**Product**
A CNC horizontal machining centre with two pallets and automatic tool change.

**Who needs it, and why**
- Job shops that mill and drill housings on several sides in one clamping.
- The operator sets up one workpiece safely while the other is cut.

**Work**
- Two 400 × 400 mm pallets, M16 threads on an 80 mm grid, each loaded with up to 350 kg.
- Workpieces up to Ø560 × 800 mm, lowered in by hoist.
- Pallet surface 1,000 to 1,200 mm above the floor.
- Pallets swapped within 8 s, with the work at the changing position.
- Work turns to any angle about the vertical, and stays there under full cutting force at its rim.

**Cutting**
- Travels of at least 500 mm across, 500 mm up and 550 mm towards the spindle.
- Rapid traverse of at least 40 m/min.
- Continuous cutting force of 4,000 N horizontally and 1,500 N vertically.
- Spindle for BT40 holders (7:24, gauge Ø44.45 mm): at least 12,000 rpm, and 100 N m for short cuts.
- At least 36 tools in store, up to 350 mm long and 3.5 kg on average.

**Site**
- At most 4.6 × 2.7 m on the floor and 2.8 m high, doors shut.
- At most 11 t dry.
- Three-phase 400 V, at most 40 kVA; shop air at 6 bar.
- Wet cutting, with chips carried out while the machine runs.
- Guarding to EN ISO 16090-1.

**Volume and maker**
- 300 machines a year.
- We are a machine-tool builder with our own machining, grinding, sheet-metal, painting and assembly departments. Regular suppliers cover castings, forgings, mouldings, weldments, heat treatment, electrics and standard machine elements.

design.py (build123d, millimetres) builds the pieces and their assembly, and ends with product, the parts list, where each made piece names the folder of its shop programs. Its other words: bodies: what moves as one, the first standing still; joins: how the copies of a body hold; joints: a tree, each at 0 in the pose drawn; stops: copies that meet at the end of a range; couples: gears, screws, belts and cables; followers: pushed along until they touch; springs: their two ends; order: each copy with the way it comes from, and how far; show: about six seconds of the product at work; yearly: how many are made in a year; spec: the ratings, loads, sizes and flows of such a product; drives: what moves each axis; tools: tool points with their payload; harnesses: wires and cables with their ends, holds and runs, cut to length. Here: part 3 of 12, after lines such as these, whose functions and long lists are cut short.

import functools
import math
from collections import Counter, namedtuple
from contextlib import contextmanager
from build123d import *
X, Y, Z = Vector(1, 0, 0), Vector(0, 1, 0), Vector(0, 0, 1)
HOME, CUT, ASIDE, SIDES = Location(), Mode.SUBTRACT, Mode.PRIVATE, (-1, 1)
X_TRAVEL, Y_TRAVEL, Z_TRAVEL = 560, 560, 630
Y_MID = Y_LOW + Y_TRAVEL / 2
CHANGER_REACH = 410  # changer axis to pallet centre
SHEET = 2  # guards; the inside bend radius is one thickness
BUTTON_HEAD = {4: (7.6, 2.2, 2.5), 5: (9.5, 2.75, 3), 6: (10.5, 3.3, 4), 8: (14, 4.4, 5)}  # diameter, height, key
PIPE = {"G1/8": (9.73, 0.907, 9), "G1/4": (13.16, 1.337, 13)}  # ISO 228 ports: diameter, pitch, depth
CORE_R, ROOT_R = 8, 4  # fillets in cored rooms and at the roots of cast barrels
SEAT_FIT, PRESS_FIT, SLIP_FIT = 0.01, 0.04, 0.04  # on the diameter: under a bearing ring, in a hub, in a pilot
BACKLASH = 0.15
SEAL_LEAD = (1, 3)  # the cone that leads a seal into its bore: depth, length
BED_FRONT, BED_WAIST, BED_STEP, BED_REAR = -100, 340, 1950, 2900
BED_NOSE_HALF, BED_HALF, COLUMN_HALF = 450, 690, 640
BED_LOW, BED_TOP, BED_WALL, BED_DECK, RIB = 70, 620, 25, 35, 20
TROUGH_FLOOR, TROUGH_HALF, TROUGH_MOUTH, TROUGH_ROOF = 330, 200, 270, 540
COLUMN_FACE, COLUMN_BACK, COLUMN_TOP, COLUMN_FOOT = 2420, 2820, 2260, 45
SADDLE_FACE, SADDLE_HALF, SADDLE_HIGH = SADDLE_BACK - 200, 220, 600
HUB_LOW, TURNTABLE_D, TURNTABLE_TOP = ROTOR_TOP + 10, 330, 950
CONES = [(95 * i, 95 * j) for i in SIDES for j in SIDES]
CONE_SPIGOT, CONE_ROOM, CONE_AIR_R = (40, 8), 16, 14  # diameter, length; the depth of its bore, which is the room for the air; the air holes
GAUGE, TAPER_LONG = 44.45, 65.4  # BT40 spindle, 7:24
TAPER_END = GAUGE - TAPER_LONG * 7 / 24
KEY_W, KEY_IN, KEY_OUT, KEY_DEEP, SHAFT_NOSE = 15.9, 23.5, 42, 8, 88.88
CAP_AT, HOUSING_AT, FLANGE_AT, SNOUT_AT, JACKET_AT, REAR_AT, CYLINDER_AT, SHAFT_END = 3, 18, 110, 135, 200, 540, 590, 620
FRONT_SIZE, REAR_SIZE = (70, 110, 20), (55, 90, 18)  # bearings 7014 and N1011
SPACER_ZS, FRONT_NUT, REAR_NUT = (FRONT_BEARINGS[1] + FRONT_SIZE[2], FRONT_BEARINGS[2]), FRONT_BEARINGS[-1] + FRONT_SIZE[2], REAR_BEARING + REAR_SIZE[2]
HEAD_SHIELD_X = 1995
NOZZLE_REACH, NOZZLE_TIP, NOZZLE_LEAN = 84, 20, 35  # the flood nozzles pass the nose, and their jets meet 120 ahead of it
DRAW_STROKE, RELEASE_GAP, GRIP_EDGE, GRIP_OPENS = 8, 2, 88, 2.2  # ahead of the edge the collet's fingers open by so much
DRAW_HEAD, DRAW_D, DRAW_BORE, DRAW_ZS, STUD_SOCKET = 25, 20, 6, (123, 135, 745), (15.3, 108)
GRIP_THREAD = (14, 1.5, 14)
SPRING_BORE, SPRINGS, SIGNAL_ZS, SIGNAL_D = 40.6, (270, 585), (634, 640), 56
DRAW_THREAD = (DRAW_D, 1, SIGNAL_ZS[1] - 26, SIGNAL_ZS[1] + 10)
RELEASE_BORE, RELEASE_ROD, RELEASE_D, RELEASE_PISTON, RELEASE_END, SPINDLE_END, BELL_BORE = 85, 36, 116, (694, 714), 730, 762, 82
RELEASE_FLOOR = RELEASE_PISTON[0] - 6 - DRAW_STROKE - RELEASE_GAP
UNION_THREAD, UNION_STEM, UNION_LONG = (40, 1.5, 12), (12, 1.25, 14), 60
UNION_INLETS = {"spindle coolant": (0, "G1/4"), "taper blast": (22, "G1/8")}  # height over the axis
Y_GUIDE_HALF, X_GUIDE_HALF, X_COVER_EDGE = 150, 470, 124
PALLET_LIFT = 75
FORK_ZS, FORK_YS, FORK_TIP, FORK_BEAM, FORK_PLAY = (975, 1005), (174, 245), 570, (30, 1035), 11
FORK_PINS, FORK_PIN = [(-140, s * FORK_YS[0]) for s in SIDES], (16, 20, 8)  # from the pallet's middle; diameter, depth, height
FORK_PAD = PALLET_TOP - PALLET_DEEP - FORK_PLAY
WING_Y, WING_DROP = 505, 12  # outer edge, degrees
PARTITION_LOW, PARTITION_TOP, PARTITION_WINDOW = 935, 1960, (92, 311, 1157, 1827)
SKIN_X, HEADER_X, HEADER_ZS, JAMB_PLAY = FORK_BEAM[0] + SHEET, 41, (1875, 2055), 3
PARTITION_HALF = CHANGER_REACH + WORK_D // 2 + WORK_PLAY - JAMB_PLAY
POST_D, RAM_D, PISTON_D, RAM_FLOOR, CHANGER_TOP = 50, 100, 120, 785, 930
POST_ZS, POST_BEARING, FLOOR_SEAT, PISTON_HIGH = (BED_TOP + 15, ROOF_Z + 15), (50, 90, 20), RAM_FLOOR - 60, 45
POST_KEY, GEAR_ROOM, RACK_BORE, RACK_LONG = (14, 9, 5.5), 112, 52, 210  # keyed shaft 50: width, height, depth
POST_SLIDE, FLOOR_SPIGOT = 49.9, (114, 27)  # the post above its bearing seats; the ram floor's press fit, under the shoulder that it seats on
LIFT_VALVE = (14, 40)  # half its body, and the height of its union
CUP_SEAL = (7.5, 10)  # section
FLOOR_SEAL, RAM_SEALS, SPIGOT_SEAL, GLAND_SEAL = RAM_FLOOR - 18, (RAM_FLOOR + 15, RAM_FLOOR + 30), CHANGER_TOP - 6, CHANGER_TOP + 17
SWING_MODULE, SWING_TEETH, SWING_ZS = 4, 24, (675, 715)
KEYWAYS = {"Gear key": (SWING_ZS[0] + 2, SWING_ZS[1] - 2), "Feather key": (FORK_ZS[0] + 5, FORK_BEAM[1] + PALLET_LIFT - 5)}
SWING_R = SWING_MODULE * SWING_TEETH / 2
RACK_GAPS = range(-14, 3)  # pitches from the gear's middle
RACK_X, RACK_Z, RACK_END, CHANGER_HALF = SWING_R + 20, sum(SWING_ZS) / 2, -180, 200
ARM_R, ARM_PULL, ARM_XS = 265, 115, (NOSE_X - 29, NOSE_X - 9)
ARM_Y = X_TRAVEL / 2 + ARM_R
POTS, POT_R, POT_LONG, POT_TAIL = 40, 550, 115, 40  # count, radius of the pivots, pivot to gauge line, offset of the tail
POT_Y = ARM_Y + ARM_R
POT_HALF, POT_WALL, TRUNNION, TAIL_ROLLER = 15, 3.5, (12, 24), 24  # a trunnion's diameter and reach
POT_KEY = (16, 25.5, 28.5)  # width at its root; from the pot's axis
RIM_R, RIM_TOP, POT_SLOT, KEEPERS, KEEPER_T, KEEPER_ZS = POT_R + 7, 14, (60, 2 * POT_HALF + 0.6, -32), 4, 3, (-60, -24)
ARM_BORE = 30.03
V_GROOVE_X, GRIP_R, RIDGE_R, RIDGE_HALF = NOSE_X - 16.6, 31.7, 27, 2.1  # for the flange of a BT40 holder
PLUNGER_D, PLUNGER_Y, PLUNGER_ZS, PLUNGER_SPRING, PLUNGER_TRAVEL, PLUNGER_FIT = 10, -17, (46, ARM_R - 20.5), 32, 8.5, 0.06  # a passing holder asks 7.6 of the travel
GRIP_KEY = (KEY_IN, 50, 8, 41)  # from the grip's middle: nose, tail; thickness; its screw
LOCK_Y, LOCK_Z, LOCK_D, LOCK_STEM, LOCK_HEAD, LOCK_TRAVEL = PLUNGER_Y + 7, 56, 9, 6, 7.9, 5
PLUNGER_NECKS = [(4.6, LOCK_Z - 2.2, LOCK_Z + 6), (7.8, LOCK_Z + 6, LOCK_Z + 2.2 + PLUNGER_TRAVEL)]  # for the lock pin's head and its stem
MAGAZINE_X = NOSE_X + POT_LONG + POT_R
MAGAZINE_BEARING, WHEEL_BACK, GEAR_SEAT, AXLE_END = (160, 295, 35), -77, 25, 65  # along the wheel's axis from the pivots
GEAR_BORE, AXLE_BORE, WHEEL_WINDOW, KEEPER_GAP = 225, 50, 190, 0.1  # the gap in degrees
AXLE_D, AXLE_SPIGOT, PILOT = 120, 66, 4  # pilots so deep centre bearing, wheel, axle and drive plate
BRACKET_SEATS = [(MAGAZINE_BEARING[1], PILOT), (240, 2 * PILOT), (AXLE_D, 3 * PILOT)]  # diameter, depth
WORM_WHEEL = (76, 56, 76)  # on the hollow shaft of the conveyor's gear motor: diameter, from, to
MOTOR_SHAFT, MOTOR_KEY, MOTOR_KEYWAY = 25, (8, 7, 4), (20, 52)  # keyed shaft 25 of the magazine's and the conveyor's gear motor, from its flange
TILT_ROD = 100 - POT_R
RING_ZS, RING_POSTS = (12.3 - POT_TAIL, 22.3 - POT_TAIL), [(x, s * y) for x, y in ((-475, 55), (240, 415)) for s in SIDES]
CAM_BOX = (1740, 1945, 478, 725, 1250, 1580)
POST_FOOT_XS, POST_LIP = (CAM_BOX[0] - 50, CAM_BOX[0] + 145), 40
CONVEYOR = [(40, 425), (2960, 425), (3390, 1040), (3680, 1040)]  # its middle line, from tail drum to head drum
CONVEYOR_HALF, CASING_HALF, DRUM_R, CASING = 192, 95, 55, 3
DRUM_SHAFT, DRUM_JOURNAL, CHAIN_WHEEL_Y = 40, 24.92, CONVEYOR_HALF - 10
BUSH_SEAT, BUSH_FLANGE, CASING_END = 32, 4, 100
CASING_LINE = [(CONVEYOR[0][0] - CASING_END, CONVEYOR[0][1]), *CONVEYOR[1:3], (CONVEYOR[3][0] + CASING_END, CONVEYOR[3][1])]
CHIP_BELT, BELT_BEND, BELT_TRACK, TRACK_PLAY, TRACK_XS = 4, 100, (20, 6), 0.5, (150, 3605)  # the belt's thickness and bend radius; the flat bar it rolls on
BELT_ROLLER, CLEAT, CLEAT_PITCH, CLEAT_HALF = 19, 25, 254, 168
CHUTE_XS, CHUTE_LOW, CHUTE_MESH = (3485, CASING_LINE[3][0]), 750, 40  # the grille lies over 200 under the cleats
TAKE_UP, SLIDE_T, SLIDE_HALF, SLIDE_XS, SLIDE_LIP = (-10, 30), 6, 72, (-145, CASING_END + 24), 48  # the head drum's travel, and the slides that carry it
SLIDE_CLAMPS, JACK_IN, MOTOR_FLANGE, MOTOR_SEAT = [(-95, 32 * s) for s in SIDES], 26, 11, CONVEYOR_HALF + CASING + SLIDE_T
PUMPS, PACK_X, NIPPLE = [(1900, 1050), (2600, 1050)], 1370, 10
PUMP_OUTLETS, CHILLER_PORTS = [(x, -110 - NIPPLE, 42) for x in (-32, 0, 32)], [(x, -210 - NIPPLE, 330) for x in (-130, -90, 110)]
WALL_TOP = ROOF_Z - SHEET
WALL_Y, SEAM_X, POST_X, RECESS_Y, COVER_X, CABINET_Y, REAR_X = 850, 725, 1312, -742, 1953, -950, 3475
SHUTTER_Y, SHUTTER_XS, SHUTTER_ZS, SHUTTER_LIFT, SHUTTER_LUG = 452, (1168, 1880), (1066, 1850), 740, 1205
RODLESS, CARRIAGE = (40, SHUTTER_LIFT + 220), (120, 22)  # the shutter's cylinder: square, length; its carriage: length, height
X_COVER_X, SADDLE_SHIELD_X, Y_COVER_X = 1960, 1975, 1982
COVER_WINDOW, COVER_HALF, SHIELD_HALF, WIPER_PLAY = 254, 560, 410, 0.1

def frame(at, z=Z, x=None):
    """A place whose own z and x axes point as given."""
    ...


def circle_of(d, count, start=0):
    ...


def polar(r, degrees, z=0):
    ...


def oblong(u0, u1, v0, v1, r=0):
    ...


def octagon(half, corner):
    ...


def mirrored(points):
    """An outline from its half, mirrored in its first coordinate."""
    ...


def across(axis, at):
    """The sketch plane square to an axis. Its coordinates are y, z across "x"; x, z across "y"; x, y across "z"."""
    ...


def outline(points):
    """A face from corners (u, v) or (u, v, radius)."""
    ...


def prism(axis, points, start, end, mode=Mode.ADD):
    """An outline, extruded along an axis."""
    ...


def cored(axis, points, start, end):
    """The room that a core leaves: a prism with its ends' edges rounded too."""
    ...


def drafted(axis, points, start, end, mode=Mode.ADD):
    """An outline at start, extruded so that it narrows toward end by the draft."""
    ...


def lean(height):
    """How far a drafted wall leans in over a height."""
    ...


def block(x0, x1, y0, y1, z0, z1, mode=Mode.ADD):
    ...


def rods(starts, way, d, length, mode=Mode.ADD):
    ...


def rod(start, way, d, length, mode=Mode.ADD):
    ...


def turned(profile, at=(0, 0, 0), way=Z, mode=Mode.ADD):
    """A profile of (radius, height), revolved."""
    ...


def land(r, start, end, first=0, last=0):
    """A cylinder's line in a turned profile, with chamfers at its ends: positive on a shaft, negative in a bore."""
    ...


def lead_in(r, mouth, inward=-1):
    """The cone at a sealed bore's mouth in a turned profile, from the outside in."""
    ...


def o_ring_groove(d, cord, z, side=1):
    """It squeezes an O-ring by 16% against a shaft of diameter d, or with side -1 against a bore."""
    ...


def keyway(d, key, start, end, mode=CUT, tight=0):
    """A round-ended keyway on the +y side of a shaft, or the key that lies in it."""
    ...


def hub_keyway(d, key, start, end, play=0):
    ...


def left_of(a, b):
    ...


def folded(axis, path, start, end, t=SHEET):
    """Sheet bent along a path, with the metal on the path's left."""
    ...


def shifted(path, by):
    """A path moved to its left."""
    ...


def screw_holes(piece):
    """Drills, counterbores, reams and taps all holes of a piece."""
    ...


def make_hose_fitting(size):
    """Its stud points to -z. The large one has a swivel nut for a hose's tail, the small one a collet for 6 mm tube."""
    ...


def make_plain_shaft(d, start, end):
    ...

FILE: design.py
def make_release_cylinder():
    """A bell over encoder wheel and signal ring, with the cylinder behind it. Its spigot clamps the rear bearing."""
    floor = RELEASE_FLOOR
    with BuildPart() as cylinder:
        turned([*land((REAR_SIZE[1] - SLIP_FIT) / 2, REAR_NUT, CYLINDER_AT, 0.5), *land(90, CYLINDER_AT, CYLINDER_AT + 12, 0, 1), *land(RELEASE_D / 2, CYLINDER_AT + 12, RELEASE_END, 0, 1),
                *land(RELEASE_BORE / 2, RELEASE_END, floor, -1.5), *land(RELEASE_ROD / 2, floor, floor - 14), *land(BELL_BORE / 2, floor - 14, REAR_NUT)])
        o_ring_groove(RELEASE_ROD, 3, floor - 7)
        screw_holes("Release cylinder")
    return cylinder.part


def make_release_piston():
    (front, back), r = RELEASE_PISTON, (RELEASE_ROD - 0.08) / 2
    nose, tail = DRAW_THREAD[3] + RELEASE_GAP, back + 30
    with BuildPart() as piston:
        turned([*land(r, nose, front - 6, 1), *land(r + 6, front - 6, front), *land((RELEASE_BORE - 0.08) / 2, front, back, 1, 1), *land(r + 6, back, back + 2),
                *land(r, back + 2, tail, 0, 1), *land(10.5, tail, nose)])
        o_ring_groove(RELEASE_BORE, 3, (front + back) / 2, -1)
    return piston.part


def make_cylinder_cap():
    front, (size, pitch, long) = RELEASE_PISTON[1] + 2, UNION_THREAD
    relief = SPINDLE_END - long - 1
    with BuildPart() as cap:
        turned([*land((RELEASE_BORE - SLIP_FIT) / 2, front, RELEASE_END, 1), *land(RELEASE_D / 2, RELEASE_END, SPINDLE_END, 0, 1), *land(size / 2, SPINDLE_END, relief),
                *land(size / 2 + 0.5, relief, relief - 4), *land(RELEASE_ROD / 2, relief - 4, front)])
        o_ring_groove(RELEASE_BORE, 3, front + 7, -1)
        o_ring_groove(RELEASE_ROD, 3, front + 7)
        screw_holes("Cylinder cap")
    return cap.part


def make_drawbar():
    """Coolant and the taper's air blast come through its bore."""
    (front, neck, end), shoulder = DRAW_ZS, DRAW_THREAD[3]
    with BuildPart() as bar:
        turned([(0, front), *land(DRAW_HEAD / 2, front, neck, 0.5), *land(DRAW_D / 2, neck, shoulder, 0, 1), *land(8.5, shoulder, end), (0, end)])
        screw_holes("Drawbar")
    return bar.part


def make_gripper():
    """Four fingers lie with their faces on the 45 degree shoulder of a BT40 pull stud."""
    (socket, floor), (size, _, long), seat = STUD_SOCKET, GRIP_THREAD, DRAW_ZS[0]
    r, front, hook = DRAW_HEAD / 2, GRIP_EDGE - 0.5, socket / 2 - GRIP_OPENS
    with BuildPart() as collet:
        turned([*land(r, front, front + 6.5, 0.5), *land(r - GRIP_OPENS, front + 6.5 + GRIP_OPENS, seat - 6), *land(r, seat - 6, seat), *land(size / 2, seat, seat + long),
                *land(DRAW_BORE / 2, seat + long, floor), *land(socket / 2, floor, front + 6 + GRIP_OPENS), *land(hook, front + 6, front, 0, -2)])
        with Locations((0, 0, (front + floor) / 2)), PolarLocations(0, 2, 45, 180):
            Box(2 * DRAW_HEAD, 1.5, floor - front, mode=CUT)
    return collet.part


def make_signal_ring():
    """It loads the disc springs and guides the drawbar's tail; the switches read its flange."""
    start = DRAW_THREAD[2] + 4
    with BuildPart() as collar:
        turned([*land((SPRING_BORE - 0.06) / 2, SPRINGS[1], SIGNAL_ZS[0]), *land(SIGNAL_D / 2, *SIGNAL_ZS, 0.5, 0.5), (0, SIGNAL_ZS[1]), (0, start), *land(10.25, start, SPRINGS[1])])
        screw_holes("Signal ring")
    return collar.part


def make_union_housing():
    size, _, long = UNION_THREAD
    inlets = [Pos(0, y, UNION_LONG) * make_hose_fitting(pipe) for y, pipe in UNION_INLETS.values()]
    with BuildPart() as housing:
        prism("z", circle_of(46, 6), 0, 12)
        turned([(0, -long), *land(size / 2, -long, 6), *land(19, 6, UNION_LONG, 0, 2), (0, UNION_LONG)])
        prism("z", oblong(-9, 9, 0, 31, 4), 36, UNION_LONG)
        turned([(0, -long), *land(9.05, -long, 34), *land(3, 34, UNION_LONG), (0, UNION_LONG)], mode=CUT)
        add(inlets)
    return housing.part


def make_union_rotor():
    (size, _, long), seat = UNION_STEM, DRAW_ZS[2] - SPINDLE_END
    with BuildPart() as rotor:
        turned([*land(size / 2, seat - long, seat), *land(9, seat, 32), *land(DRAW_BORE / 2, 32, seat - long)])
    return rotor.part


def make_fitting(size, long, corners, high, bore, insert=0):
    """A nozzle, gland or socket: a thread under z = 0, a hexagon and a dome. A socket's insert fills it so high."""
    with BuildPart() as fitting:
        prism("z", circle_of(corners, 6), 0, high / 3)
        turned([(0, -long), *land(size / 2, -long, 0), (0.4 * corners, 0), (0.4 * corners, high, 0.15 * corners), (0, high)])
        rod((0, 0, high), -Z, bore, long + high - insert, CUT)
    return fitting.part


def nozzle_line():
    knee, lean_by = Vector(0, 0, NOZZLE_REACH), math.radians(NOZZLE_LEAN)
    return [Vector(0, 0, 0), knee, knee + Vector(math.sin(lean_by), 0, math.cos(lean_by)) * NOZZLE_TIP]


def make_coolant_nozzle():
    """A ball socket with a tube, whose end leans toward +x."""
    socket = make_fitting(PIPE["G1/8"][0], 7, 15, 15, 4)
    with BuildPart() as nozzle:
        with BuildLine():
            FilletPolyline(*nozzle_line(), radius=20)
        with BuildSketch():
            Circle(4)
            Circle(2, mode=CUT)
        sweep()
        add(socket)
    return nozzle.part


def make_tool():
    """BT40 holder with its pull stud, collet nut and a 16 mm end mill; the gauge line lies on z = 0."""
    end = TAPER_LONG
    with BuildPart() as tool:
        turned([(0, -135), (7, -135), (8, -134), (8, -80), (21, -80), (25, -76), (25, -57), (20, -57), (20, -27), (31.5, -27), (31.5, -21.6), (26.5, -18.7),
                (26.5, -14.5), (31.5, -11.6), (31.5, -2), (GAUGE / 2, -2), (GAUGE / 2, 0), (TAPER_END / 2, end), (11.5, end), (11.5, end + 5), (5, end + 7),
                (5, end + 25.5), (7.5, end + 28), (7.5, end + 35), (0, end + 35)])
        for s in SIDES:
            block(s * 22.6, s * 35, -8.05, 8.05, -23, 0, CUT)
        rods([(x, y, -135) for x, y in circle_of(16, 4, 45)], Z, 7, 40, CUT)
    return tool.part


# ======== Sliding covers


def make_saddle_shield():
    x, low, high = SADDLE_SHIELD_X, Y_MID - SADDLE_HIGH, Y_MID + SADDLE_HIGH
    with BuildPart() as shield:
        block(x, x + SHEET, -SHIELD_HALF, SHIELD_HALF, low, high)
        prism("x", oblong(-116, 116, Y_MID - 398, Y_MID + 398, 40), x, x + SHEET, CUT)
        for s in SIDES:
            block(x + SHEET, Y_COVER_X + 7, s * (Y_GUIDE_HALF - 10), s * (Y_GUIDE_HALF + 10), low, high)
            block(X_COVER_X - 2, x, s * (X_COVER_EDGE - 5), s * (X_COVER_EDGE - 1), Y_MID - 415, Y_MID + 415)  # it pushes an X cover plate
        block(Y_COVER_X - 0.1, Y_COVER_X + SHEET + 0.1, -Y_GUIDE_HALF - 0.2, Y_GUIDE_HALF + 0.2, low + 20, high, CUT)
        screw_holes("Saddle shield")
    return shield.part


def make_y_cover_plate():
    """It rests on the ends of its guides until the head's shield lifts it by its lip."""
    middle, stop = Y_MID - Y_TRAVEL / 4, Y_MID - SADDLE_HIGH + 20
    lip = Y_MID + SHIELD_HALF + SHEET + 1
    with BuildPart() as cover:
        folded("y", [(HEAD_SHIELD_X + 12, lip), (Y_COVER_X, lip), (Y_COVER_X, middle - COVER_HALF)], 11 - Y_GUIDE_HALF, Y_GUIDE_HALF - 11)
        block(Y_COVER_X, Y_COVER_X + SHEET, -Y_GUIDE_HALF, Y_GUIDE_HALF, stop, lip - 6)
        prism("x", oblong(-124, 124, middle - COVER_WINDOW - 8, middle + COVER_WINDOW + 8, 18), Y_COVER_X, HEAD_SHIELD_X - WIPER_PLAY)  # wiper
        prism("x", oblong(-116, 116, middle - COVER_WINDOW, middle + COVER_WINDOW, 10), Y_COVER_X, HEAD_SHIELD_X, CUT)
    return cover.part


def make_x_cover_plate():
    """The rubber strip on its inner edge wipes the saddle's shield, and cushions the bar that pushes it."""
    with BuildPart() as cover:
        block(0, SHEET, X_COVER_EDGE, SHIELD_HALF + 10, -X_GUIDE_HALF, X_GUIDE_HALF)
        block(0, SADDLE_SHIELD_X - X_COVER_X - WIPER_PLAY, X_COVER_EDGE, X_COVER_EDGE + 5, 12.5 - X_GUIDE_HALF, X_GUIDE_HALF - 12.5)
    return cover.part


def make_cover_frame():
    x, half, wide = COVER_X + SHEET, X_GUIDE_HALF, SHIELD_HALF + X_TRAVEL / 2
    with BuildPart() as cover:
        block(x, X_COVER_X + 7, -wide, wide, Y_MID - half - 25, Y_MID + half + 25)
        block(x, X_COVER_X, 5 - SHIELD_HALF, SHIELD_HALF - 5, Y_MID - 420, Y_MID + 420, CUT)
        for s in SIDES:
            block(x, X_COVER_X, s * (SHIELD_HALF + 25), s * wide, Y_MID - 420, Y_MID + 420, CUT)
            block(X_COVER_X - 0.1, X_COVER_X + SHEET + 0.1, s * X_COVER_EDGE, s * wide, Y_MID - half - 0.2, Y_MID + half + 0.2, CUT)
        block(X_COVER_X, X_COVER_X + 7, -wide, wide, Y_MID - half + 12, Y_MID + half - 12, CUT)
        for s in SIDES:  # wipers
            block(X_COVER_X + 7, SADDLE_SHIELD_X - WIPER_PLAY, -wide, wide, Y_MID + s * (half - 12), Y_MID + s * (half - 8))
        screw_holes("X cover frame")
    return cover.part


# ======== Gears


def gear_outline(module, teeth, start=0):
    """Involute teeth, 20 degrees, with the root fillets that a hob leaves; one tooth lies at the angle start."""
    pitch, pressure, nose = module * teeth / 2, math.radians(20), 0.2 * module
    base, tip, deep = pitch * math.cos(pressure), pitch + module, 1.25 * module - nose
    half = (math.pi * module / 2 - BACKLASH) / (2 * pitch)

    def flank(r):
        roll = math.acos(base / r)
        return r, math.tan(pressure) - pressure - math.tan(roll) + roll

    def root_fillet(degrees):
        """The point that the hob's nose cuts, so many degrees round from its tip."""
        reach = polar(deep / math.cos(math.radians(degrees)) + nose, degrees)
        rolled = deep * (math.tan(pressure) + math.tan(math.radians(degrees))) + nose / math.cos(pressure)
        return math.hypot(pitch - reach.X, reach.Y), rolled / pitch - math.atan2(reach.Y, pitch - reach.X)

    side = [root_fillet(0), root_fillet(48), root_fillet(70), flank(pitch), flank(tip)]
    rising, falling = ([[polar(r, start + 360 * k / teeth + s * math.degrees(half + angle)) for r, angle in side] for k in range(teeth)] for s in SIDES)
    edges = [Edge.make_three_point_arc(*points[k:k + 3]) for points in rising + falling for k in (0, 2)]
    for k in range(teeth):
        edges += [Edge.make_line(falling[k - 1][0], rising[k][0]), Edge.make_line(rising[k][-1], falling[k][-1])]
    return Face(Wire(edges))


def make_gear(name, module, teeth, bore, z0, z1, start=0, key=None, hub=None, recess=None):
    with BuildPart() as gear:
        extrude(across("z", z0) * gear_outline(module, teeth, start), amount=z1 - z0, dir=Z)
        if hub:
            rod((0, 0, z1), Z, *hub)
        end = z1 + (hub[1] if hub else 0)
        rod((0, 0, z0), Z, bore, end - z0, CUT)
        if recess:  # for screw heads
            rod((0, 0, z1), -Z, *recess, CUT)
        if key:
            hub_keyway(bore, key, z0, end)
        screw_holes(name)
    return gear.part


# ======== Pallet changer, about its axis


def make_changer_housing(drilled=True):
    seat, shoulder = POST_BEARING[1] / 2, FLOOR_SEAT + FLOOR_SPIGOT[1]
    with BuildPart() as housing:
        drafted("z", oblong(-120, 120, -CHANGER_HALF, CHANGER_HALF, 15), BED_TOP, BED_TOP + 25)
        drafted("z", octagon(97, 48), BED_TOP, CHANGER_TOP)
        drafted("z", oblong(RACK_X - 48, RACK_X + 48, -CHANGER_HALF - 4, CHANGER_HALF - 1, 3), BED_TOP, RACK_Z + 46)
        turned([(0, BED_TOP), *land(seat - 7, BED_TOP, POST_ZS[0]), *land(seat, POST_ZS[0], SWING_ZS[0] - 10), *land(GEAR_ROOM / 2, SWING_ZS[0] - 10, FLOOR_SEAT),
                *land(FLOOR_SPIGOT[0] / 2, FLOOR_SEAT, shoulder), *land(PISTON_D / 2, shoulder, CHANGER_TOP), (0, CHANGER_TOP)], mode=CUT)
        if drilled:
            turned([(0, CHANGER_TOP), *lead_in(PISTON_D / 2, CHANGER_TOP), (0, CHANGER_TOP - SEAL_LEAD[1])], mode=CUT)
            block(0, 2 * RACK_X, -CHANGER_HALF - 10, -CHANGER_HALF, BED_TOP, CHANGER_TOP, CUT)  # seat of the swing cylinder
            rod((RACK_X, -CHANGER_HALF, RACK_Z), Y, RACK_BORE, 2 * CHANGER_HALF, CUT)
            screw_holes("Changer housing")
    return housing.part


def make_changer_post():
    seats_end = FLOOR_SEAT + POST_BEARING[2] + 1
    with BuildPart() as post:
        turned([(0, POST_ZS[0]), *land((POST_D + SEAT_FIT) / 2, POST_ZS[0], seats_end, 1.5), *land(POST_SLIDE / 2, seats_end, POST_ZS[1], 0, 1.5), (0, POST_ZS[1])])
        for ends in KEYWAYS.values():
            keyway(POST_D, POST_KEY, *ends)
    return post.part


def cup_section(bore, z=0):
    return oblong(bore / 2, bore / 2 + CUP_SEAL[0], z - CUP_SEAL[1] / 2, z + CUP_SEAL[1] / 2)


def make_cup_seal(bore):
    """Its lips point down and stand 0.6 proud."""
    (inner, low, _), _, (outer, high, _), _ = cup_section(bore)
    with BuildPart() as seal:
        turned([(inner - 0.6, low), (inner + 2, low), ((inner + outer) / 2, 0), (outer - 2, low), (outer + 0.6, low), (outer - 0.1, high), (inner + 0.1, high)])
    return seal.part


def make_ram_gland():
    """Its spigot ends the lift, and leaves a way round it for the oil."""
    stop, top = RAM_FLOOR + PISTON_HIGH + PALLET_LIFT, CHANGER_TOP + 35
    with BuildPart() as gland:
        turned([*land(PISTON_D / 2 - 4, stop, stop + 12), *land((PISTON_D - SLIP_FIT) / 2, stop + 12, CHANGER_TOP, 1), *land(90, CHANGER_TOP, top, 0, 1), *land(RAM_D / 2, top, stop, -1, -1)])
        turned(cup_section(RAM_D, GLAND_SEAL), mode=CUT)
        o_ring_groove(PISTON_D, 3, SPIGOT_SEAL, -1)
        screw_holes("Ram gland")
    return gland.part


def make_ram_floor():
    seat, shoulder, (spigot, long) = POST_BEARING[1] / 2, FLOOR_SEAT + POST_BEARING[2], FLOOR_SPIGOT
    with BuildPart() as floor:
        turned([*land((spigot + PRESS_FIT) / 2, FLOOR_SEAT, FLOOR_SEAT + long, 1.5), *land((PISTON_D - 0.08) / 2, FLOOR_SEAT + long, RAM_FLOOR, 1, 1),
                *land(POST_SLIDE / 2 + 0.1, RAM_FLOOR, shoulder + 2), *land(seat - 7, shoulder + 2, shoulder), *land(seat, shoulder, FLOOR_SEAT, 0, -1)])
        o_ring_groove(POST_D, 4, FLOOR_SEAL)
        o_ring_groove(PISTON_D, 3, FLOOR_SEAL, -1)
        screw_holes("Ram floor")
    return floor.part


def make_lift_ram():
    """Double acting: its piston has a cup for each way, and a step below and a chamfer above for the oil."""
    shoulder, r, room = RAM_FLOOR + PISTON_HIGH, PISTON_D / 2 - 0.04, FORK_ZS[0] - PALLET_LIFT
    with BuildPart() as ram:
        turned([*land(r - 3, RAM_FLOOR + 1, RAM_FLOOR + 6), *land(r, RAM_FLOOR + 6, shoulder, 0, 3), *land(RAM_D / 2 - 0.04, shoulder, FORK_ZS[0], 0, 1.5),
                *land(30, FORK_ZS[0], room), *land(POST_SLIDE / 2 + 0.04, room, RAM_FLOOR, 0, -1), *land(35, RAM_FLOOR, RAM_FLOOR + 1)])
        for z in RAM_SEALS:
            turned(cup_section(PISTON_D - 2 * CUP_SEAL[0], z), mode=CUT)
        o_ring_groove(POST_D, 4, RAM_SEALS[0])
        screw_holes("Lift ram")
    return ram.part


def make_lift_valve():
    """Its stud points to -z, its union to +x."""
    union = make_hose_fitting("G1/4")
    half, high = LIFT_VALVE
    with BuildPart() as valve:
        add(union)
        prism("z", oblong(-half, half, -half, half, 2), 9, high + half)
        rod((0, 0, 0), Z, 6, high + 3, CUT)
        rod((0, 0, high), X, 6, half, CUT)
        add(frame((half, 0, high), X, Z) * union)
    return valve.part

def make_swing_rack():
    m, pitch = SWING_MODULE, math.pi * SWING_MODULE
    slope = math.tan(math.radians(20))
    with BuildPart() as rack:
        turned([(0, 0), *land((RACK_BORE - 0.1) / 2, 0, RACK_LONG, 1, 1), (0, RACK_LONG)], (RACK_X, RACK_END, RACK_Z), Y)
        block(0, SWING_R - m, RACK_END, RACK_END + RACK_LONG, RACK_Z - 30, RACK_Z + 30, CUT)
        for k in RACK_GAPS:
            gap = [(SWING_R + deep, k * pitch + s * (pitch / 4 - deep * slope)) for deep, s in ((-m, -1), (1.25 * m, -1), (1.25 * m, 1), (-m, 1))]
            prism("z", gap, RACK_Z - 30, RACK_Z + 30, CUT)
        screw_holes("Swing rack")
    return rack.part


def make_cylinder_case(name, square, flange, long, bore, rod_d, square_rod):
    """Its front flange seats on z = 0, the barrel runs toward -z."""
    with BuildPart() as case:
        prism("z", octagon(flange / 2, 3), -10, 0)
        prism("z", octagon(square / 2, 0.22 * square), -long, -10)
        rod((0, 0, 15 - long), Z, bore, long - 45, CUT)
        rod((0, 0, 0), -Z, rod_d + 0.1, 30, CUT)
        if square_rod:
            prism("z", octagon(rod_d / 2 + 0.05, 2), -30, 0, CUT)
        screw_holes(name)
    return case.part


def make_cylinder_rod(long, stroke, bore, rod_d, out, screw, screw_long, run, square_rod):
    """It has run out by run; out is its shoulder beyond the flange."""
    back, front = 15 - long + run, run - 30 - stroke
    with BuildPart() as ram:
        turned([(0, back), (bore / 2 - 0.05, back), (bore / 2 - 0.05, front), (rod_d / 2, front), (rod_d / 2, out),
                (screw / 2, out), (screw / 2, out + screw_long), (0, out + screw_long)])
        if square_rod:
            prism("z", octagon(rod_d / 2, 2), front, out)
    return ram.part


def carriage_rail(play=0):
    face = -RODLESS[0] / 2
    return mirrored([(5 + play, face), (5 + play, face - 3 + play), (7.5 + play, face - 5 + play), (7.5 + play, face - 8 - play)])


def make_rodless_cylinder():
    """It hangs from z = 0, with its rail toward -y."""
    square, long = RODLESS
    with BuildPart() as case:
        prism("z", octagon(square / 2, 3), -long, 0)
        prism("z", carriage_rail(), -long, 0)
        for z in (0, -long + (long - SHUTTER_LIFT - CARRIAGE[0]) / 2):  # end stops
            block(-square / 2, square / 2, -square / 2 - 15, 0, z - (long - SHUTTER_LIFT - CARRIAGE[0]) / 2, z)
        screw_holes("Shutter cylinder")
    return case.part


def make_shutter_carriage():
    (square, long), (length, high) = RODLESS, CARRIAGE
    middle = -(long + SHUTTER_LIFT) / 2
    with BuildPart() as carriage:
        block(2 - square / 2, square / 2 + 4, -square / 2 - high, -square / 2 - 1, middle - length / 2, middle + length / 2)
        prism("z", carriage_rail(0.05), -long, 0, CUT)
        screw_holes("Shutter carriage")
    return carriage.part


def make_fork(drilled=True):
    (low, high), (inner, outer) = FORK_ZS, FORK_YS
    throat = CHANGER_REACH - inner
    prongs = [(FORK_TIP, -outer, 4), (FORK_TIP, -inner, 4), (throat, -inner, inner - 1), (throat, inner, inner - 1), (FORK_TIP, inner, 4), (FORK_TIP, outer, 4)]
    with BuildPart() as fork:
        drafted("z", mirrored(prongs), low, high)
        drafted("z", oblong(-FORK_BEAM[0], FORK_BEAM[0], 2 - outer, outer - 2), high, FORK_BEAM[1])
        drafted("z", oblong(-75, 75, -120, 120, 40), high, FORK_BEAM[1])
        for s in SIDES:
            block(-FORK_BEAM[0], FORK_BEAM[0], s * (outer - 30), s * (outer - 10), high, FORK_BEAM[1])  # seats of the partition
            for t, (x, y) in zip(SIDES, FORK_PINS):  # pads under the pallet
                block(s * (FORK_TIP - 40), s * (FORK_TIP - 5), t * (inner + 1), t * (inner + 24), high, FORK_PAD)
                rod((s * (CHANGER_REACH + x), y, high), Z, 36, FORK_PAD - high)
        if drilled:
            rod((0, 0, low), Z, POST_SLIDE + 0.1, FORK_BEAM[1] - low, CUT)
            hub_keyway(POST_D, POST_KEY, low, FORK_BEAM[1], 0.1)  # it slides on the feather key
            screw_holes("Fork")
    return fork.part


def make_locating_pin():
    d, deep, high = FORK_PIN
    with BuildPart() as pin:
        turned([(0, -deep), *land((d + PRESS_FIT) / 2, -deep, high - 5, 1), (d / 2 - 2, high), (0, high)])
    return pin.part


def make_fork_wing(name, side):
    edge, top, drop = FORK_YS[1] + 3, FORK_ZS[1] + SHEET, math.radians(WING_DROP)
    path = [(side * y, z) for y, z in ((WING_Y, top - (WING_Y - edge) * math.tan(drop)), (edge, top), (edge - 30, top))][::side]
    slope = Plane((0, side * edge, top), x_dir=X, z_dir=(0, side * math.sin(drop), math.cos(drop)))
    with BuildPart() as wing:
        folded("x", path, SKIN_X + 3, FORK_TIP - 3)
        extrude(slope * outline([(FORK_TIP, side * 48), (FORK_TIP, side * 275), (275, side * 275)]), amount=5, both=True, mode=CUT)
        screw_holes(name)
    return wing.part


def make_partition_skin():
    half, (y0, y1, z0, z1) = PARTITION_HALF, PARTITION_WINDOW
    with BuildPart() as skin:
        folded("z", [(0, -half), (SKIN_X, -half), (SKIN_X, half), (0, half)], PARTITION_LOW, PARTITION_TOP)
        block(0, SKIN_X, -FORK_YS[1] - 2, FORK_YS[1] + 2, PARTITION_LOW, FORK_ZS[1] + 1, CUT)
        block(0, SKIN_X, -122, 122, PARTITION_LOW, FORK_BEAM[1] + 1, CUT)
        for s in SIDES:
            prism("x", [(s * (half - 165), PARTITION_LOW), (s * half, PARTITION_LOW), (s * half, PARTITION_LOW + 75), (s * (half - 6), PARTITION_LOW + 75)], 0, SKIN_X, CUT)
            prism("x", oblong(s * y0, s * y1, z0, z1, 6), 0, SKIN_X, CUT)
        screw_holes("Partition skin")
    return skin.part


def make_partition_jamb():
    """It shuts the gap to the wall. Its return faces the partition's edge, so that nothing flies straight through the slot between them."""
    edge, far = PARTITION_HALF + JAMB_PLAY, WALL_Y - SHEET
    with BuildPart() as jamb:
        folded("z", [(-SKIN_X, edge), (SKIN_X, edge), (SKIN_X, far)], pan_z(edge + 12) + 1, WALL_TOP - SHEET)
        prism("x", [(edge + 12, pan_z(edge + 12) + 1), (far, pan_z(far) + 1), (far, pan_z(edge + 12) + 1)], 0, SKIN_X, CUT)
        prism("x", [(far - 4, WALL_TOP - SHEET), (far, WALL_TOP - SHEET), (far, WALL_TOP - SHEET - 4)], 0, SKIN_X, CUT)
    return jamb.part


def make_header():
    """One of two angles that are welded along the ridge."""
    x, (low, high) = HEADER_X, HEADER_ZS
    with BuildPart() as header:
        folded("y", [(x, low), (x, high), (0, high)], -PARTITION_HALF, PARTITION_HALF)
        block(x - 5, x, 400, 535, low, low + 128, CUT)
        rod((0, 0, high), -Z, POST_D + 1, SHEET, CUT)
        screw_holes("Header")
    return header.part


def make_setup_stand(drilled=True):
    top, rim = TURNTABLE_TOP - FORK_PLAY, TURNTABLE_D / 2
    with BuildPart() as stand:
        drafted("z", oblong(-115, 115, -CHANGER_HALF, CHANGER_HALF, 15), BED_TOP, BED_TOP + 25)
        turned([(0, BED_TOP), *land(100 + ROOT_R, BED_TOP, BED_TOP + 25), (100, BED_TOP + 25, ROOT_R), (100, top - 100, 20), (rim, top - 35), (rim - lean(35), top), (0, top)])
        turned([(0, BED_TOP), (80, BED_TOP), (80, top - 90, 30), (115, top - 55, 10), (115, top - 25, 10), (0, top - 25)], mode=CUT)
        if drilled:
            rods([(x, y, top) for x, y in CONES], -Z, CONE_SPIGOT[0], CONE_SPIGOT[1] + 1, CUT)
            screw_holes("Set-up stand")
    return stand.part


# ======== Magazine: z along the wheel's axis from the pots' pivots, x as the machine's

WHEEL_WINDOWS = circle_of(660, 8, 22.5)


def make_magazine_bracket(drilled=True):
    low, seat, end = COLUMN_HALF - POT_Y, WHEEL_BACK - MAGAZINE_BEARING[2] + PILOT, COLUMN_BACK - MAGAZINE_X
    with BuildPart() as bracket:
        drafted("z", [(-165, -165, 164), (end, -165, 15), (end, 165, 15), (-165, 165, 164)], low, seat)
        drafted("z", oblong(215, 380, -100, 100, 25), seat, low, CUT)
        if drilled:
            for d, deep in BRACKET_SEATS:
                rod((0, 0, seat), -Z, d, deep, CUT)
            rod((0, 0, seat), -Z, AXLE_BORE, seat - low, CUT)  # for the lines to the drive plate
            screw_holes("Magazine bracket")
    return bracket.part


def make_magazine_axle():
    foot, end = WHEEL_BACK - MAGAZINE_BEARING[2] - 2 * PILOT, AXLE_END + 2 * PILOT
    with BuildPart() as axle:
        turned([*land((AXLE_D - SLIP_FIT) / 2, foot, AXLE_END, 0.5, 0.5), *land((AXLE_SPIGOT - SLIP_FIT) / 2, AXLE_END, end, 0, 1), *land(AXLE_BORE / 2, end, foot, -1)])
        screw_holes("Magazine axle")
    return axle.part


def make_magazine_wheel(drilled=True):
    """The pots' trunnions lie in the groove round its rim, and their tails on its ledge."""
    web, ledge, half = WHEEL_BACK + 15, -POT_TAIL - TAIL_ROLLER / 2 + 0.6, TRUNNION[0] / 2 + 0.1
    with BuildPart() as wheel:
        turned([(70, WHEEL_BACK - PILOT), *land((MAGAZINE_BEARING[0] - SLIP_FIT) / 2, WHEEL_BACK - PILOT, WHEEL_BACK), *land(110, WHEEL_BACK, WHEEL_BACK + 2),
                *land(RIM_R, WHEEL_BACK + 2, RIM_TOP), (POT_R - 20, RIM_TOP), (POT_R - 20, ledge, 3), (POT_R - POT_TAIL + 4, ledge), (POT_R - POT_TAIL + 4, web), (148, web, 8), (148, GEAR_SEAT),
                *land((GEAR_BORE - 0.2) / 2, GEAR_SEAT, GEAR_SEAT + 8, 0, 1), (70, GEAR_SEAT + 8)])
        turned(oblong(POT_R - half + 0.2, RIM_R, -half, half), mode=CUT)
        if drilled:
            rods([(x, y, WHEEL_BACK) for x, y in WHEEL_WINDOWS], Z, WHEEL_WINDOW, web - WHEEL_BACK, CUT)
            with PolarLocations(POT_R, POTS):
                Box(*POT_SLOT[:2], -2 * POT_SLOT[2], mode=CUT)
            screw_holes("Magazine wheel")
    return wheel.part


def make_pot_keeper():
    """A rolled comb that shuts the trunnions' groove between the pots."""
    with BuildPart() as keeper:
        revolve(Rot(0, 0, KEEPER_GAP) * (Plane.XZ * outline(oblong(RIM_R, RIM_R + KEEPER_T, KEEPER_ZS[0], RIM_TOP))), Axis.Z, 360 / KEEPERS - 2 * KEEPER_GAP)
        with PolarLocations(RIM_R, POTS // KEEPERS + 1, 0, 360 / KEEPERS, endpoint=True):
            Box(20, POT_SLOT[1] + 1, -2 * KEEPER_ZS[1], mode=CUT)
        screw_holes("Pot keeper")
    return keeper.part


def make_pot():
    """BT40 pot: a cone on an open frame, in which two claws catch the pull stud. The keys for the holder's drive slots and the trunnions lie along y; the tail points to the wheel's middle."""
    end, roller = POT_LONG - TAPER_LONG, TAIL_ROLLER / 2
    mouth, throat = GAUGE / 2 + 0.1, TAPER_END / 2 + 0.1

    def disc(x, z, r):
        return oblong(x - r, x + r, z - r, z + r, r)

    cheek = [(-17, end), (-17, -13, 12), (0, -13, 6), (POT_TAIL - 10, 3 - POT_TAIL), (POT_TAIL - 2, 10 - POT_TAIL), (17, -7, 10), (17, end)]
    window = mirrored([(8, 6.5), (8, 21.6), (6.7, 22.9), (6.7, 23.7), (9, 30), (10, 30), (10, 6.5), (13.2, 6.5), (13.2, end - 4)])
    pocket = [(-13.2, 3, 1), (-13.2, -9.3, 8), (1.3, -9.3, 6), (POT_TAIL - 5.5, 4 - POT_TAIL), (POT_TAIL - 3, 6 - POT_TAIL), (13.2, -8.2, 6), (13.2, 3, 1)]
    with BuildPart() as pot:
        for s in SIDES:
            drafted("y", cheek, 0, s * POT_HALF)
            drafted("y", disc(POT_TAIL, -POT_TAIL, roller), 0, s * (POT_HALF - 1))
        for s in SIDES:
            drafted("y", window, s * POT_HALF, 0, CUT)
            drafted("y", pocket, s * POT_HALF, s * POT_WALL / 2, CUT)
            drafted("y", disc(POT_TAIL, -POT_TAIL, roller - POT_WALL), s * POT_HALF, s * POT_WALL / 2, CUT)
            r, reach = TRUNNION[0] / 2, TRUNNION[1]
            turned([(2.3, POT_WALL / 2), (r + lean(POT_HALF), POT_WALL / 2), (r - lean(reach - POT_HALF), reach), (2.7, reach)], way=Y * s)
        turned([(0, end - 4), (throat + POT_WALL - 0.5, end - 4), (mouth + POT_WALL - 0.5, POT_LONG - POT_WALL), (30, POT_LONG - POT_WALL + 0.5), (30, POT_LONG), (0, POT_LONG)])
        turned([(0, end - 5), (throat - 0.2, end - 5), (throat, end), (mouth, POT_LONG), (0, POT_LONG)], mode=CUT)
        for s in SIDES:
            drafted("z", oblong(-POT_KEY[0] / 2, POT_KEY[0] / 2, *sorted(s * y for y in POT_KEY[1:]), 1), POT_LONG, POT_LONG + KEY_DEEP)
    return pot.part


def make_tilt_fork():
    tip, back, z, jaw = POT_TAIL - 3 - POT_R, POT_TAIL + 31 - POT_R, -POT_TAIL, TAIL_ROLLER / 2 + 0.3
    with BuildPart() as fork:
        prism("y", [(tip, z - 19), (TILT_ROD + 14, z - 19, 3), (TILT_ROD + 14, z + 19, 3), (tip, z + 19), (tip, z + jaw + 2), (tip + 3, z + jaw),
                    (back, z + jaw, 6), (back, z - jaw, 6), (tip + 3, z - jaw), (tip, z - jaw - 2)], -11, 11)
        screw_holes("Tilt fork")
    return fork.part


def make_index_shaft():
    with BuildPart() as shaft:
        add(make_plain_shaft(MOTOR_SHAFT, -175, AXLE_END + 15 - GEAR_SEAT))
        keyway(MOTOR_SHAFT, MOTOR_KEY, *MOTOR_KEYWAY)
    return shaft.part


def make_pot_guide_ring():
    """It keeps every pot upright but the one in its gap, where the tilt fork takes over."""
    with BuildPart() as guide:
        turned(oblong(POT_R - 90, POT_R - POT_TAIL + 3, *RING_ZS))
        block(-POT_R, 0, -POT_HALF - 1, POT_HALF + 1, *RING_ZS, CUT)
        screw_holes("Pot guide ring")
    return guide.part


# ======== Tool arm


def make_arm_post(drilled=True):
    """The lip of its foot lies against the bed's edge."""
    x0, x1, _, y1, top, _ = CAM_BOX
    with BuildPart() as post:
        prism("z", oblong(*POST_FOOT_XS, 622, y1, 6), BED_TOP - POST_LIP, BED_TOP + 25)
        block(*POST_FOOT_XS, 622, BED_HALF, BED_TOP - POST_LIP, BED_TOP, CUT)
        prism("z", oblong(x0 - 10, x0 + 105, 622, y1, 6), BED_TOP, top)
        prism("z", oblong(x0 - 10, x1, 560, y1, 6), top - 25, top)
        add(cored("y", oblong(x0 + 5, x0 + 90, BED_TOP + 25, top - 25, 10), 637, y1 + 2 * CORE_R), mode=CUT)
        if drilled:
            screw_holes("Arm post")
    return post.part


def make_cam_unit():
    x0, x1, y0, y1, z0, z1 = CAM_BOX
    with BuildPart() as unit:
        prism("x", oblong(y0, y1, z0, z1, 20), x0, x1)
        rod((x0, ARM_Y, Y_MID), -X, 100, 30)
        rod((x0, ARM_Y, Y_MID), -X, 130, x0 - ARM_XS[1] - PLUNGER_SPRING - BUTTON_HEAD[4][1])  # the ring that presses the lock pins
        turned([(0, 0), (80, 0), (80, 15), (55, 15), (55, 60), (70, 60), (70, 290, 15), (0, 290)], ((x0 + x1) / 2, y1 - 90, z1))  # motor
        block(x0, x0 + 50, y1 - 130, y1 - 50, z1 + 150, z1 + 230)  # terminal box
        rod((x0 - 30, ARM_Y, Y_MID), X, 70.1, x1 - x0 + 20, CUT)
        screw_holes("Cam unit")
    return unit.part


def make_arm_shaft():
    with BuildPart() as shaft:
        turned([(0, ARM_XS[0]), (15, ARM_XS[0]), (15, ARM_XS[1]), (42, ARM_XS[1]), (42, ARM_XS[1] + 16), (22.5, ARM_XS[1] + 16), (22.5, CAM_BOX[1] - 12),
                (0, CAM_BOX[1] - 12)], way=X)
        screw_holes("Arm shaft")
    return shaft.part


def make_tool_arm():
    half = [(-48, 0, 60), (-24, 90, 60), (-30, ARM_R - 36.5, 2), (3, ARM_R - GRIP_R, 8), (18, ARM_R - 15), (18, ARM_R + 15), (3, ARM_R + GRIP_R + 0.3, 8),
            (-10, ARM_R + GRIP_R + 0.3, 2), (-8, ARM_R + 46, 4), (50, ARM_R + 46, 40), (50, ARM_R - 45, 40), (24, ARM_R - 100, 60), (24, 90, 60)]
    root = RIDGE_HALF + (GRIP_R - RIDGE_R) * math.tan(math.radians(30))
    seat = [*land(GRIP_R, ARM_XS[0], V_GROOVE_X - root), *land(RIDGE_R, V_GROOVE_X - RIDGE_HALF, V_GROOVE_X + RIDGE_HALF), *land(GRIP_R, V_GROOVE_X + root, ARM_XS[1])]
    with BuildPart() as arm:
        prism("x", half + [(-y, -z, *r) for y, z, *r in half], *ARM_XS)
        for s in SIDES:  # each grip has a ridge for the holder's V groove, and a slot for its key
            turned([(0, ARM_XS[0]), *seat, (0, ARM_XS[1])], (0, 0, s * ARM_R), X, CUT)
            block(ARM_XS[1] - GRIP_KEY[2], ARM_XS[1], 0, s * 60, s * ARM_R - KEY_W / 2, s * ARM_R + KEY_W / 2, CUT)
        turned(oblong(0, ARM_BORE / 2, *ARM_XS), way=X, mode=CUT)
        screw_holes("Tool arm")
    return arm.part


def make_grip_key():
    """It enters a drive slot of the BT40 holder and keeps its angle. Its nose tapers, as the arm swings it in on an arc."""
    (nose, tail, thick, _), half = GRIP_KEY, KEY_W / 2
    with BuildPart() as key:
        prism("z", mirrored([(half - 1.2, nose), (half, GRIP_R - 1.7), (half, tail)]), -thick, 0)
        screw_holes("Grip key")
    return key.part


def make_grip_plunger():
    """Its nose snaps into the holder's V groove; the lock pin's stem in its neck keeps it in the arm."""
    (low, high), r = PLUNGER_ZS, (PLUNGER_D - PLUNGER_FIT) / 2
    neck = [point for d, start, end in PLUNGER_NECKS for point in land(d / 2, start, end)]
    with BuildPart() as plunger:
        turned([(0, low), *land(r, low, neck[0][1], 0.5), *neck, *land(r, neck[-1][1], high - 4), (r / 2, high, 2), (0, high)])
    return plunger.part


def make_lock_pin():
    """As the arm leaves the cam unit, the pin's head springs into the plunger's neck, and the holder can't push the plunger back."""
    long = ARM_XS[1] - ARM_XS[0] + PLUNGER_SPRING
    with BuildPart() as pin:
        turned([(0, 0), *land((LOCK_D - PLUNGER_FIT) / 2, 0, LOCK_HEAD, 0.5, 0.3), *land((LOCK_STEM - PLUNGER_FIT) / 2, LOCK_HEAD, long), (0, long)])
        screw_holes("Lock pin")
    return pin.part


# ======== Conveyor, tank and fluid units


def make_chip_belt():
    """Hinged plates with cleats and side wings, between two rows of rollers."""
    pitch_r = DRUM_R + CHIP_BELT / 2

    def loop(r):
        lower, upper = shifted(CONVEYOR, -r), shifted(CONVEYOR, r)
        wide, tight = (BELT_BEND - s * (r - pitch_r) for s in SIDES)
        return outline([(lower[0][0] - r, lower[0][1], r), (*lower[1], wide), (*lower[2], tight), (lower[3][0] + r, lower[3][1], r),
                        (upper[3][0] + r, upper[3][1], r), (*upper[2], wide), (*upper[1], tight), (upper[0][0] - r, upper[0][1], r)])

    def band(inner, outer, y0, y1):
        extrude(across("y", min(y0, y1)) * Face(loop(outer).outer_wire(), [loop(inner).outer_wire()]), amount=abs(y1 - y0), dir=Y)

    cleats, rail = [], CONVEYOR_HALF - BELT_TRACK[0]
    for run in (shifted(CONVEYOR, pitch_r), shifted(CONVEYOR, -pitch_r)[::-1]):
        for a, b in zip(run, run[1:]):
            along, out = (Vector(*b) - Vector(*a)).normalized(), left_of(a, b)
            roots = [Vector(*a) + along * s for s in range(BELT_BEND, round(math.dist(a, b)) - 60, CLEAT_PITCH)]
            cleats += [[tuple(root + along * u + out * v)[:2] for u, v, _ in oblong(0, 3, 0, CLEAT)] for root in roots]
    with BuildPart() as belt:
        band(DRUM_R, DRUM_R + CHIP_BELT, -rail - 4, rail + 4)
        for s in SIDES:
            band(pitch_r - BELT_ROLLER / 2, pitch_r + BELT_ROLLER / 2, s * (rail + 4), s * (CONVEYOR_HALF - 2))
            band(pitch_r, pitch_r + CLEAT, s * CLEAT_HALF, s * (CLEAT_HALF + 2))
        add([prism("y", cleat, -CLEAT_HALF, CLEAT_HALF, ASIDE) for cleat in cleats])
        rods([(x, -CONVEYOR_HALF, z) for x, z in CONVEYOR[::3]], Y, 2 * DRUM_R, 2 * CONVEYOR_HALF, CUT)  # where the teeth reach between the rollers
    return belt.part


def make_chute_grille():
    """It guards the chute's mouth, and its tall flange is the chute's back."""
    (back, front), side, low, pitch = CHUTE_XS, CONVEYOR_HALF + CASING + SHEET, CHUTE_LOW - 2 * SHEET, CHUTE_MESH + 4
    with BuildPart() as grille:
        folded("x", mirrored([(-side, low + 40), (-side, low)]), back + 2 * SHEET, front)
        folded("y", [(back, CONVEYOR[3][1] - CASING_HALF - 0.5), (back, low), (back + 10, low)], 1 - CONVEYOR_HALF, CONVEYOR_HALF - 1)
        with BuildSketch(across("z", low)), Locations(((back + front) / 2, 0)), GridLocations(pitch, pitch, 6, 8):
            RectangleRounded(CHUTE_MESH, CHUTE_MESH, 3)
        extrude(amount=SHEET, mode=CUT)
        screw_holes("Chute grille")
    return grille.part


def make_trough_seal():
    """Squeezed between the casing's rim and the bed's trough, and down to its floor where the casing leaves the bed."""
    top, side, tail = CONVEYOR[0][1] + CASING_HALF, CONVEYOR_HALF + CASING, CASING_LINE[0][0]
    with BuildPart() as seal:
        prism("y", [(tail - 5, top), (BED_REAR - 5, top), (BED_REAR - 5, TROUGH_FLOOR + 6), (BED_REAR - 25, TROUGH_FLOOR + 6), (BED_REAR - 25, top - 20), (tail - 5, top - 20)],
              -TROUGH_HALF, TROUGH_HALF)
        block(tail, BED_REAR, -side, side, TROUGH_FLOOR, top, CUT)
    return seal.part


def track_line(side):
    """The middle of a flat bar under (side -1) or over the belt's return run, as corners (x, z, radius). The one over it only spans the foot of the slope."""
    off = side * (BELT_ROLLER / 2 + TRACK_PLAY + BELT_TRACK[1] / 2)
    _, foot, brow, _ = shifted(CONVEYOR, off - DRUM_R - CHIP_BELT / 2)
    if side < 0:
        return [(TRACK_XS[0], foot[1], 0), (*foot, BELT_BEND - off), (*brow, BELT_BEND + off), (TRACK_XS[1], brow[1], 0)]
    end = Vector(*foot) + (Vector(*brow) - Vector(*foot)).normalized() * 1.5 * BELT_BEND
    return [(foot[0] - 1.5 * BELT_BEND, foot[1], 0), (*foot, BELT_BEND - off), (end.X, end.Y, 0)]


def make_belt_track(side):
    (wide, thick), line = BELT_TRACK, track_line(side)
    under, over = ([(*point, corner[2] - s * turn * thick / 2 * bool(corner[2])) for point, corner, turn in zip(shifted([corner[:2] for corner in line], s * thick / 2), line, (0, 1, -1, 0))]
                   for s in SIDES)
    with BuildPart() as track:
        prism("y", under + over[::-1], -wide / 2, wide / 2)
    return track.part


def make_take_up_slide():
    """It lies on the conveyor's side, y = 0, round the head drum's bush. The jack screw in its lip draws the belt tight, and two screws in slots clamp it."""
    x0, x1 = SLIDE_XS
    with BuildPart() as slide:
        folded("z", [(x1, -SLIDE_LIP), (x1, SLIDE_T), (x0, SLIDE_T)], -SLIDE_HALF, SLIDE_HALF, SLIDE_T)
        for x, z in SLIDE_CLAMPS:
            prism("y", oblong(x - TAKE_UP[1] - 3.5, x - TAKE_UP[0] + 3.5, z - 3.5, z + 3.5, 3.5), 0, SLIDE_T, CUT)
        screw_holes("Take-up slide")
    return slide.part


def make_conveyor_drum(seat, driven=False):
    """The shaft of two chain wheels, between bushes whose inner faces lie on y = seat. The driven one runs on into the motor's hub."""
    half, r = seat - 0.5, DRUM_JOURNAL / 2
    far, stub = ((MOTOR_SHAFT - 0.08) / 2, 74) if driven else (r, 10)
    with BuildPart() as drum:
        turned([(0, -half - 10), *land(r, -half - 10, -half, 1), *land(DRUM_SHAFT / 2, -half, half, 1, 1), *land(far, half, half + stub, 0, 1), (0, half + stub)], way=Y)
        if driven:
            wide, _, deep = MOTOR_KEY
            prism("z", oblong(-wide / 2, wide / 2, *[MOTOR_SEAT + y for y in MOTOR_KEYWAY], wide / 2), MOTOR_SHAFT / 2 - deep, MOTOR_SHAFT, CUT)
    return drum.part


def make_drum_bush():
    with BuildPart() as bush:
        turned([*land(12.5, 6, -BUSH_FLANGE), *land(20, -BUSH_FLANGE, 0), *land(BUSH_SEAT / 2 + 0.06, 0, 6, 0, 0.5)])
    return bush.part


def make_chain_wheel():
    """Eleven pockets take the belt's rollers."""
    with BuildPart() as wheel:
        with BuildSketch():
            Circle(DRUM_R)
            Circle(DRUM_SHAFT / 2 + 0.15, mode=CUT)
            with PolarLocations(DRUM_R + 1.5, 11):
                Circle(9.5, mode=CUT)
        extrude(amount=6, both=True)
    return wheel.part


def make_conveyor_motor():
    with BuildPart() as motor:
        prism("y", octagon(70, 10), 0, MOTOR_FLANGE)
        prism("y", oblong(-45, 45, -50, 85, 12), MOTOR_FLANGE, 110)
        turned([(0, 85), (42, 85), (42, 100), (56, 100), (56, 280, 14), (0, 280)], (0, 66, 0))
        block(-90, -50, 36, 96, 140, 220)  # terminal box
        rod((0, 0, 0), Y, 40.1, 110, CUT)
        rod((0, WORM_WHEEL[1] - 0.1, 0), Y, WORM_WHEEL[0] + 1, WORM_WHEEL[2] - WORM_WHEEL[1] + 0.2, CUT)
        screw_holes("Conveyor motor")
    return motor.part


def make_conveyor_hub():
    with BuildPart() as hub:
        turned(oblong(MOTOR_SHAFT / 2, 20, 4, 108))
        turned(oblong(20, WORM_WHEEL[0] / 2, *WORM_WHEEL[1:]))
        hub_keyway(MOTOR_SHAFT, MOTOR_KEY, 4, 108, 0.04)
    return hub.part


def nipples(tips, way, size):
    """The hexagons of a unit's hose connections."""
    with BuildSketch(*[Plane(tip, z_dir=way) for tip in tips], mode=ASIDE) as hexagons:
        RegularPolygon(size / 2, 6, major_radius=False)
    extrude(hexagons.sketch, amount=NIPPLE, dir=-way)


def make_coolant_pump(name, outlets):
    with BuildPart() as pump:
        turned([(0, -400), (68, -400), (68, -340), (35, -320), (35, 0), (90, 0), (90, 10), (50, 10), (50, 70), (70, 80), (70, 290, 20), (0, 290)])
        rod((0, 0, PUMP_OUTLETS[1][2]), -Y, 54, 95)
        prism("y", oblong(-50, 50, 15, 69, 10), -110, -90)
        nipples(outlets, -Y, 24)
        block(-40, 40, 60, 115, 150, 240)  # terminal box
        screw_holes(name)
    return pump.part
